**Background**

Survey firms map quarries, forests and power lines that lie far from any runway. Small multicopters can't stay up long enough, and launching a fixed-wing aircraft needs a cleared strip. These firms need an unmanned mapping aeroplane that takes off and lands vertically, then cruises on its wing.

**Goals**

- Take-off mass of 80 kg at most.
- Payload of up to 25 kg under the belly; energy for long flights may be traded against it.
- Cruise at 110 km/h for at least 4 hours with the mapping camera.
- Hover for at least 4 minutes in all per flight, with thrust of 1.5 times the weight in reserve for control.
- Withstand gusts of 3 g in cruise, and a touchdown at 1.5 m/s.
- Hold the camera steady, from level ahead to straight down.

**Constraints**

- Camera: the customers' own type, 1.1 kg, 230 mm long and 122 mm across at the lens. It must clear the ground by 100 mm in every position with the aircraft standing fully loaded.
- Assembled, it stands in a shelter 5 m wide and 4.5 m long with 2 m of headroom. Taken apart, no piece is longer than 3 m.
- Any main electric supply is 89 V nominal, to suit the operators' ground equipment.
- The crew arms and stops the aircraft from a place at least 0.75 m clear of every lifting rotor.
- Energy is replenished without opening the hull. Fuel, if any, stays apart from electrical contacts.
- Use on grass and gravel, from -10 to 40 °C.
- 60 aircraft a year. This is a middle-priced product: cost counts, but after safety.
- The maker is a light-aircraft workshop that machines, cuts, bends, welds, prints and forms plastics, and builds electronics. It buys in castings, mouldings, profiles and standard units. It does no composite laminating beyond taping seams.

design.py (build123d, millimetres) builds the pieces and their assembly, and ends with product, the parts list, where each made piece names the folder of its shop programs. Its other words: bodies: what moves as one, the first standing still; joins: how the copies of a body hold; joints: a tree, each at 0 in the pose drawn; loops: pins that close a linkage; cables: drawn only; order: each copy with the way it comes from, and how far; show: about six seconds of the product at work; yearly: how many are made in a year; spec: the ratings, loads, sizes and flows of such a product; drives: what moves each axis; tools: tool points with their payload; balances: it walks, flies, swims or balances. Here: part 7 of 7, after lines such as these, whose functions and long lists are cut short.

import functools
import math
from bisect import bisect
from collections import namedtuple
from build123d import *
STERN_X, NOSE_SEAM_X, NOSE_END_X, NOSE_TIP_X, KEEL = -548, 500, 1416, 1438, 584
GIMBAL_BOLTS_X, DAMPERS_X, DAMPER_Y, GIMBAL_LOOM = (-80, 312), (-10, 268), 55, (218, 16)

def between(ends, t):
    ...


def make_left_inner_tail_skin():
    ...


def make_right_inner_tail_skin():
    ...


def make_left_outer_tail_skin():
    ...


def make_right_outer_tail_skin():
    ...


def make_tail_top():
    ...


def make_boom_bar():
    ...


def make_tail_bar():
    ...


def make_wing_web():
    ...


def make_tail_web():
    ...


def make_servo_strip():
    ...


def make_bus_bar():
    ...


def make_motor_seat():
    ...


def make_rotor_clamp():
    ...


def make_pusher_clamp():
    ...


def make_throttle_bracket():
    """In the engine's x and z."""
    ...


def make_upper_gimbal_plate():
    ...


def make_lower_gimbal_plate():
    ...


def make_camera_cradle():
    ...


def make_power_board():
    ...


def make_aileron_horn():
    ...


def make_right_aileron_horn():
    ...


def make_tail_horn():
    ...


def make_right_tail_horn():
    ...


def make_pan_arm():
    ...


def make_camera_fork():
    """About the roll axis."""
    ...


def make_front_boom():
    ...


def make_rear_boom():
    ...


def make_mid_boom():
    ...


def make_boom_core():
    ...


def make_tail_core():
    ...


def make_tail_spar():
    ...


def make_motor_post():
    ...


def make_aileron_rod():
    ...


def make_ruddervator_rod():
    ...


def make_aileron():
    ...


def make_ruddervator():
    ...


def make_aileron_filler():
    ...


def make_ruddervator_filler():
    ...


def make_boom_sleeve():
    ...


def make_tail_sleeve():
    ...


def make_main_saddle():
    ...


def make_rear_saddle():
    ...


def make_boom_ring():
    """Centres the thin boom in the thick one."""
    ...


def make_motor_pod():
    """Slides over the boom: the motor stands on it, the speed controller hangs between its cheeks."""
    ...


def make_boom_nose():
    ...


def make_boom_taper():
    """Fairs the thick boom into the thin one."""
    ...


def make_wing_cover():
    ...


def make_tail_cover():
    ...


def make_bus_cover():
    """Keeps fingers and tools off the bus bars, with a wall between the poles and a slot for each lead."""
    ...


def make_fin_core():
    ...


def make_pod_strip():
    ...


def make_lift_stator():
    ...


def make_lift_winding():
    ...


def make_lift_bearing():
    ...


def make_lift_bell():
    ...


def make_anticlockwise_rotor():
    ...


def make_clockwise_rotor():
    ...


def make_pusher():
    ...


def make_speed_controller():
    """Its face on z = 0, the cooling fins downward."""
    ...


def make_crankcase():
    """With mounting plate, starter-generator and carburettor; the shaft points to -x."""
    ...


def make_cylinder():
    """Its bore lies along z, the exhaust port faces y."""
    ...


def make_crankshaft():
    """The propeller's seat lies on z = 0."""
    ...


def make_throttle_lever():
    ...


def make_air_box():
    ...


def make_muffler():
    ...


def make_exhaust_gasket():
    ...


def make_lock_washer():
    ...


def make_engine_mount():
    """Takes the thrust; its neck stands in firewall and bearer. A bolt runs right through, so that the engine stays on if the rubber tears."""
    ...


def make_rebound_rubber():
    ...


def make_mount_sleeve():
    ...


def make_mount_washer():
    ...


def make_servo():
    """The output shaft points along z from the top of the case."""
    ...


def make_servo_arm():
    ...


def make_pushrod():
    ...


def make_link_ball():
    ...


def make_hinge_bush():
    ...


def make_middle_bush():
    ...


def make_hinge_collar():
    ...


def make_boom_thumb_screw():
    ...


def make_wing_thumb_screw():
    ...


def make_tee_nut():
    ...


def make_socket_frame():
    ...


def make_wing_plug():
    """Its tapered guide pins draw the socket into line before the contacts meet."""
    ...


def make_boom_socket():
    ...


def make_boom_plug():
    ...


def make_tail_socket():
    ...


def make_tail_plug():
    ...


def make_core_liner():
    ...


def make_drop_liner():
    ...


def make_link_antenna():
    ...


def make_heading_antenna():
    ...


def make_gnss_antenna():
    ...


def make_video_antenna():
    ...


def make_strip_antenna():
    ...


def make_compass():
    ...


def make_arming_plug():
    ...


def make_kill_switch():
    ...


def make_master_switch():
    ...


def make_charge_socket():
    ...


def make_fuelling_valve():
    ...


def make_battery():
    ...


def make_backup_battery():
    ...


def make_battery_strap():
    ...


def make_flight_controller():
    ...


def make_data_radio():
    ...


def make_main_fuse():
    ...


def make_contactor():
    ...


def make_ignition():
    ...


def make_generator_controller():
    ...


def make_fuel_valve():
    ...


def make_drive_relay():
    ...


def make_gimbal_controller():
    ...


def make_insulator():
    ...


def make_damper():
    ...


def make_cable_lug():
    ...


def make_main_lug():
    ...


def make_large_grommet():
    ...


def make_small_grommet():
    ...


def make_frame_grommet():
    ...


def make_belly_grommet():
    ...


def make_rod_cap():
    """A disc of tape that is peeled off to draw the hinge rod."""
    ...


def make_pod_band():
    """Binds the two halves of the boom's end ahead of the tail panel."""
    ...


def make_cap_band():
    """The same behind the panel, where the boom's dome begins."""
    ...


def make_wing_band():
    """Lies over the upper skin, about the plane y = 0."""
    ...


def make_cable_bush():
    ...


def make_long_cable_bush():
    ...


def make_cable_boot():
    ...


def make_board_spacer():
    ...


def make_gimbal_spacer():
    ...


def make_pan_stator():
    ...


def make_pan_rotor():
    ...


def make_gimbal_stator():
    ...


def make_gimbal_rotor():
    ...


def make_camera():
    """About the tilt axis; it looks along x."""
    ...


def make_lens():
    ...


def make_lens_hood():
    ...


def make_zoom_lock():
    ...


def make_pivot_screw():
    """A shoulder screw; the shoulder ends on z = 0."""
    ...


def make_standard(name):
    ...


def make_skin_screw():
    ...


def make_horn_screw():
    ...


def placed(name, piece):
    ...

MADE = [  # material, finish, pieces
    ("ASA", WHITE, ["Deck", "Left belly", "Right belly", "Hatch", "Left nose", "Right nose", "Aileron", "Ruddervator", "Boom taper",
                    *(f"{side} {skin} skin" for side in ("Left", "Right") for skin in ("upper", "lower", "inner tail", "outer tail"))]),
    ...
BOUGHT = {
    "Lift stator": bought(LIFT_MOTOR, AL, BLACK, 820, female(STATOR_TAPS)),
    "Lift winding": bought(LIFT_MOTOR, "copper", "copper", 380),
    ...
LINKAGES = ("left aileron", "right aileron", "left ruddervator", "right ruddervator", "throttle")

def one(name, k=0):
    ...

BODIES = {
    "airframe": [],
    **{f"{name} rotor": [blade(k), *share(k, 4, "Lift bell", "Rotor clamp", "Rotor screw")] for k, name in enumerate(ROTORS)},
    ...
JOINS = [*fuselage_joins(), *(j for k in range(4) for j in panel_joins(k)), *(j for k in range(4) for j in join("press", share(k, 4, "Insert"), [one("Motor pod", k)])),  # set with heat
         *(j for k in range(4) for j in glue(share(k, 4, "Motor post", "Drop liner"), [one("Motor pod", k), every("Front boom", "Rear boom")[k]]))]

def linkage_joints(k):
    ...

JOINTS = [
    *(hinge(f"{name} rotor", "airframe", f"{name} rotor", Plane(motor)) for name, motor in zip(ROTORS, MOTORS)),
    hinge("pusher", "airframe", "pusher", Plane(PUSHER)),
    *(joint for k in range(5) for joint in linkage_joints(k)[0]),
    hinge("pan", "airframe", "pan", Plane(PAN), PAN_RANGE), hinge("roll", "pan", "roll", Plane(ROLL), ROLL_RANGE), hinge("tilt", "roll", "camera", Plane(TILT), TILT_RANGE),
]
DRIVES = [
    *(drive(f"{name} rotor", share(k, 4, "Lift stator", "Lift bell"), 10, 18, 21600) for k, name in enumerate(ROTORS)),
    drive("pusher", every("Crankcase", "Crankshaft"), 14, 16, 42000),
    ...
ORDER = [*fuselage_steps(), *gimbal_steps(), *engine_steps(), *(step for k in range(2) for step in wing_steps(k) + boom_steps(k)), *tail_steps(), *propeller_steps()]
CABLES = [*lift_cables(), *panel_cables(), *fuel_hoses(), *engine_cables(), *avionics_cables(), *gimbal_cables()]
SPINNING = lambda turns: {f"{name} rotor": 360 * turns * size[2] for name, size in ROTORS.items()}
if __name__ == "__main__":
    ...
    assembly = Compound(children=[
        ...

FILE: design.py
        *placed("Socket frame", make_socket_frame()),  # Socket frame
        *placed("Wing plug", make_wing_plug()),  # Wing plug
        *placed("Wing thumb screw", make_wing_thumb_screw()),  # Wing thumb screw
        *placed("Left inner tail skin", make_left_inner_tail_skin()),  # Left inner tail skin
        *placed("Left outer tail skin", make_left_outer_tail_skin()),  # Left outer tail skin
        *placed("Right inner tail skin", make_right_inner_tail_skin()),  # Right inner tail skin
        *placed("Right outer tail skin", make_right_outer_tail_skin()),  # Right outer tail skin
        *placed("Tail top", make_tail_top()),  # Tail top
        *placed("Tail core", make_tail_core()),  # Tail core
        *placed("Tail sleeve", make_tail_sleeve()),  # Tail sleeve
        *placed("Tail spar", make_tail_spar()),  # Tail spar
        *placed("Fin core", make_fin_core()),  # Fin core
        *placed("Pod strip", make_pod_strip()),  # Pod strip
        *placed("Tail bar", make_tail_bar()),  # Tail bar
        *placed("Tail socket", make_tail_socket()),  # Tail socket
        *placed("Tail plug", make_tail_plug()),  # Tail plug
        *placed("Strip antenna", make_strip_antenna()),  # Strip antenna
        *placed("Aileron", make_aileron()),  # Aileron
        *placed("Ruddervator", make_ruddervator()),  # Ruddervator
        *placed("Aileron rod", make_aileron_rod()),  # Aileron rod
        *placed("Ruddervator rod", make_ruddervator_rod()),  # Ruddervator rod
        *placed("Hinge collar", make_hinge_collar()),  # Hinge collar
        *placed("Collar screw", make_standard("Collar screw")),  # Collar screw
        *placed("Wing web", make_wing_web()),  # Wing web
        *placed("Tail web", make_tail_web()),  # Tail web
        *placed("Wing cover", make_wing_cover()),  # Wing cover
        *placed("Tail cover", make_tail_cover()),  # Tail cover
        *placed("Cover screw", make_standard("Cover screw")),  # Cover screw
        *placed("Skin screw", make_skin_screw()),  # Skin screw
        *placed("Rod cap", make_rod_cap()),  # Rod cap
        *placed("Pod band", make_pod_band()),  # Pod band
        *placed("Cap band", make_cap_band()),  # Cap band
        *placed("Wing band", make_wing_band()),  # Wing band
        *placed("Aileron horn", make_aileron_horn()),  # Aileron horn
        *placed("Tail horn", make_tail_horn()),  # Tail horn
        *placed("Right aileron horn", make_right_aileron_horn()),  # Right aileron horn
        *placed("Right tail horn", make_right_tail_horn()),  # Right tail horn
        *placed("Aileron filler", make_aileron_filler()),  # Aileron filler
        *placed("Ruddervator filler", make_ruddervator_filler()),  # Ruddervator filler
        *placed("Horn screw", make_horn_screw()),  # Horn screw
        *placed("Hinge bush", make_hinge_bush()),  # Hinge bush
        *placed("Middle bush", make_middle_bush()),  # Middle bush
        *placed("Servo", make_servo()),  # Servo
        *placed("Servo arm", make_servo_arm()),  # Servo arm
        *placed("Servo screw", make_standard("Servo screw")),  # Servo screw
        *placed("Servo strip", make_servo_strip()),  # Servo strip
        *placed("Pushrod", make_pushrod()),  # Pushrod
        *placed("Link ball", make_link_ball()),  # Link ball
        *placed("Link screw", make_standard("Link screw")),  # Link screw
        *placed("Link nut", make_standard("Link nut")),  # Link nut
        *placed("Front boom", make_front_boom()),  # Front boom
        *placed("Rear boom", make_rear_boom()),  # Rear boom
        *placed("Boom core", make_boom_core()),  # Boom core
        *placed("Mid boom", make_mid_boom()),  # Mid boom
        *placed("Boom sleeve", make_boom_sleeve()),  # Boom sleeve
        *placed("Main saddle", make_main_saddle()),  # Main saddle
        *placed("Rear saddle", make_rear_saddle()),  # Rear saddle
        *placed("Boom ring", make_boom_ring()),  # Boom ring
        *placed("Boom nose", make_boom_nose()),  # Boom nose
        *placed("Boom taper", make_boom_taper()),  # Boom taper
        *placed("Seam screw", make_standard("Seam screw")),  # Seam screw
        *placed("Boom thumb screw", make_boom_thumb_screw()),  # Boom thumb screw
        *placed("Boom bar", make_boom_bar()),  # Boom bar
        *placed("Boom socket", make_boom_socket()),  # Boom socket
        *placed("Boom plug", make_boom_plug()),  # Boom plug
        *placed("Core liner", make_core_liner()),  # Core liner
        *placed("Drop liner", make_drop_liner()),  # Drop liner
        *placed("Motor pod", make_motor_pod()),  # Motor pod
        *placed("Motor seat", make_motor_seat()),  # Motor seat
        *placed("Lift stator", make_lift_stator()),  # Lift stator
        *placed("Lift winding", make_lift_winding()),  # Lift winding
        *placed("Lift bearing", make_lift_bearing()),  # Lift bearing
        *placed("Lift bell", make_lift_bell()),  # Lift bell
        *placed("Anticlockwise rotor", make_anticlockwise_rotor()),  # Anticlockwise rotor
        *placed("Clockwise rotor", make_clockwise_rotor()),  # Clockwise rotor
        *placed("Rotor clamp", make_rotor_clamp()),  # Rotor clamp
        *placed("Rotor screw", make_standard("Rotor screw")),  # Rotor screw
        *placed("Motor post", make_motor_post()),  # Motor post
        *placed("Motor screw", make_standard("Motor screw")),  # Motor screw
        *placed("Washer", make_standard("Washer")),  # Washer
        *placed("Speed controller", make_speed_controller()),  # Speed controller
        *placed("Insert", make_standard("Insert")),  # Insert
        *placed("Controller screw", make_standard("Controller screw")),  # Controller screw
        *placed("Crankcase", make_crankcase()),  # Crankcase
        *placed("Cylinder", make_cylinder()),  # Cylinder
        *placed("Crankshaft", make_crankshaft()),  # Crankshaft
        *placed("Air box", make_air_box()),  # Air box
        *placed("Throttle lever", make_throttle_lever()),  # Throttle lever
        *placed("Throttle bracket", make_throttle_bracket()),  # Throttle bracket
        *placed("Bracket screw", make_standard("Bracket screw")),  # Bracket screw
        *placed("Muffler", make_muffler()),  # Muffler
        *placed("Exhaust gasket", make_exhaust_gasket()),  # Exhaust gasket
        *placed("Lock washer", make_lock_washer()),  # Lock washer
        *placed("Muffler screw", make_standard("Muffler screw")),  # Muffler screw
        *placed("Pusher", make_pusher()),  # Pusher
        *placed("Pusher clamp", make_pusher_clamp()),  # Pusher clamp
        *placed("Pusher screw", make_standard("Pusher screw")),  # Pusher screw
        *placed("Engine mount", make_engine_mount()),  # Engine mount
        *placed("Rebound rubber", make_rebound_rubber()),  # Rebound rubber
        *placed("Mount sleeve", make_mount_sleeve()),  # Mount sleeve
        *placed("Mount washer", make_mount_washer()),  # Mount washer
        *placed("Engine screw", make_standard("Engine screw")),  # Engine screw
        *placed("Engine nut", make_standard("Engine nut")),  # Engine nut
        *placed("Tee nut", make_tee_nut()),  # Tee nut
        *placed("Firewall screw", make_standard("Firewall screw")),  # Firewall screw
        *placed("Large grommet", make_large_grommet()),  # Large grommet
        *placed("Small grommet", make_small_grommet()),  # Small grommet
        *placed("Frame grommet", make_frame_grommet()),  # Frame grommet
        *placed("Belly grommet", make_belly_grommet()),  # Belly grommet
        *placed("Battery", make_battery()),  # Battery
        *placed("Battery strap", make_battery_strap()),  # Battery strap
        *placed("Backup battery", make_backup_battery()),  # Backup battery
        *placed("Flight controller", make_flight_controller()),  # Flight controller
        *placed("Data radio", make_data_radio()),  # Data radio
        *placed("Main fuse", make_main_fuse()),  # Main fuse
        *placed("Contactor", make_contactor()),  # Contactor
        *placed("Drive relay", make_drive_relay()),  # Drive relay
        *placed("Ignition", make_ignition()),  # Ignition
        *placed("Generator controller", make_generator_controller()),  # Generator controller
        *placed("Fuel valve", make_fuel_valve()),  # Fuel valve
        *placed("Unit screw", make_standard("Unit screw")),  # Unit screw
        *placed("Unit nut", make_standard("Unit nut")),  # Unit nut
        *placed("Power board", make_power_board()),  # Power board
        *placed("Board spacer", make_board_spacer()),  # Board spacer
        *placed("Board screw", make_standard("Board screw")),  # Board screw
        *placed("Board nut", make_standard("Board nut")),  # Board nut
        *placed("Insulator", make_insulator()),  # Insulator
        *placed("Insulator screw", make_standard("Insulator screw")),  # Insulator screw
        *placed("Bus bar", make_bus_bar()),  # Bus bar
        *placed("Cable lug", make_cable_lug()),  # Cable lug
        *placed("Main lug", make_main_lug()),  # Main lug
        *placed("Bus cover", make_bus_cover()),  # Bus cover
        *placed("Spring washer", make_standard("Spring washer")),  # Spring washer
        *placed("Terminal screw", make_standard("Terminal screw")),  # Terminal screw
        *placed("Link antenna", make_link_antenna()),  # Link antenna
        *placed("Heading antenna", make_heading_antenna()),  # Heading antenna
        *placed("GNSS antenna", make_gnss_antenna()),  # GNSS antenna
        *placed("Video antenna", make_video_antenna()),  # Video antenna
        *placed("Compass", make_compass()),  # Compass
        *placed("Arming plug", make_arming_plug()),  # Arming plug
        *placed("Kill switch", make_kill_switch()),  # Kill switch
        *placed("Master switch", make_master_switch()),  # Master switch
        *placed("Charge socket", make_charge_socket()),  # Charge socket
        *placed("Fuelling valve", make_fuelling_valve()),  # Fuelling valve
        *placed("Antenna nut", make_standard("Antenna nut")),  # Antenna nut
        *placed("Panel nut", make_standard("Panel nut")),  # Panel nut
        *placed("Switch nut", make_standard("Switch nut")),  # Switch nut
        *placed("Upper gimbal plate", make_upper_gimbal_plate()),  # Upper gimbal plate
        *placed("Lower gimbal plate", make_lower_gimbal_plate()),  # Lower gimbal plate
        *placed("Gimbal spacer", make_gimbal_spacer()),  # Gimbal spacer
        *placed("Gimbal screw", make_standard("Gimbal screw")),  # Gimbal screw
        *placed("Damper", make_damper()),  # Damper
        *placed("Damper screw", make_standard("Damper screw")),  # Damper screw
        *placed("Gimbal controller", make_gimbal_controller()),  # Gimbal controller
        *placed("Pan stator", make_pan_stator()),  # Pan stator
        *placed("Pan rotor", make_pan_rotor()),  # Pan rotor
        *placed("Gimbal stator", make_gimbal_stator()),  # Gimbal stator
        *placed("Gimbal rotor", make_gimbal_rotor()),  # Gimbal rotor
        *placed("Pan arm", make_pan_arm()),  # Pan arm
        *placed("Camera fork", make_camera_fork()),  # Camera fork
        *placed("Camera cradle", make_camera_cradle()),  # Camera cradle
        *placed("Gimbal motor screw", make_standard("Gimbal motor screw")),  # Gimbal motor screw
        *placed("Cable bush", make_cable_bush()),  # Cable bush
        *placed("Long cable bush", make_long_cable_bush()),  # Long cable bush
        *placed("Cable boot", make_cable_boot()),  # Cable boot
        *placed("Camera", make_camera()),  # Camera
        *placed("Lens", make_lens()),  # Lens
        *placed("Lens hood", make_lens_hood()),  # Lens hood
        *placed("Zoom lock", make_zoom_lock()),  # Zoom lock
        *placed("Camera screw", make_standard("Camera screw")),  # Camera screw
        *placed("Pivot screw", make_pivot_screw()),  # Pivot screw
    ])

product = {
    "name": "Twin-boom VTOL mapping aircraft",
    "yearly": 60,
    "pieces": {**{name: {"folder": name.lower().replace(" ", "_"), "material": material, "finish": finish} for material, finish, names in MADE for name in names}, **BOUGHT},
    "bodies": BODIES,
    "joins": JOINS,
    "joints": JOINTS,
    "loops": [linkage_joints(k)[1] for k in range(5)],
    "drives": DRIVES,
    "tools": [{"on": one("Gimbal pad"), "at": [between(GIMBAL_BOLTS_X, 0.5), 0, KEEL], "payload_kg": 25}],
    "balances": True,
    "order": ORDER,
    "cables": CABLES,
    "show": [
        {"move": SPINNING(4), "seconds": 1.6, "steady": True},
        {"move": {**SPINNING(6), "pusher": -1080, "throttle": 30}, "seconds": 1.2, "steady": True},
        {"move": {"pusher": -2160, "left aileron": 18, "right aileron": 18, "left ruddervator": 22, "right ruddervator": -22, "tilt": -80}, "seconds": 1.2},
        {"move": {"pusher": -3240, "left aileron": -18, "right aileron": -18, "left ruddervator": -22, "right ruddervator": 22, "pan": 90, "roll": 20, "tilt": -45}, "seconds": 1.2},
        {"move": {"pusher": -4320, **{name: 0 for name in (*LINKAGES, "pan", "roll", "tilt")}}, "seconds": 1.2},
    ],
    "spec": {
        "grams": 58000,
        "volts": 89,
    },
}
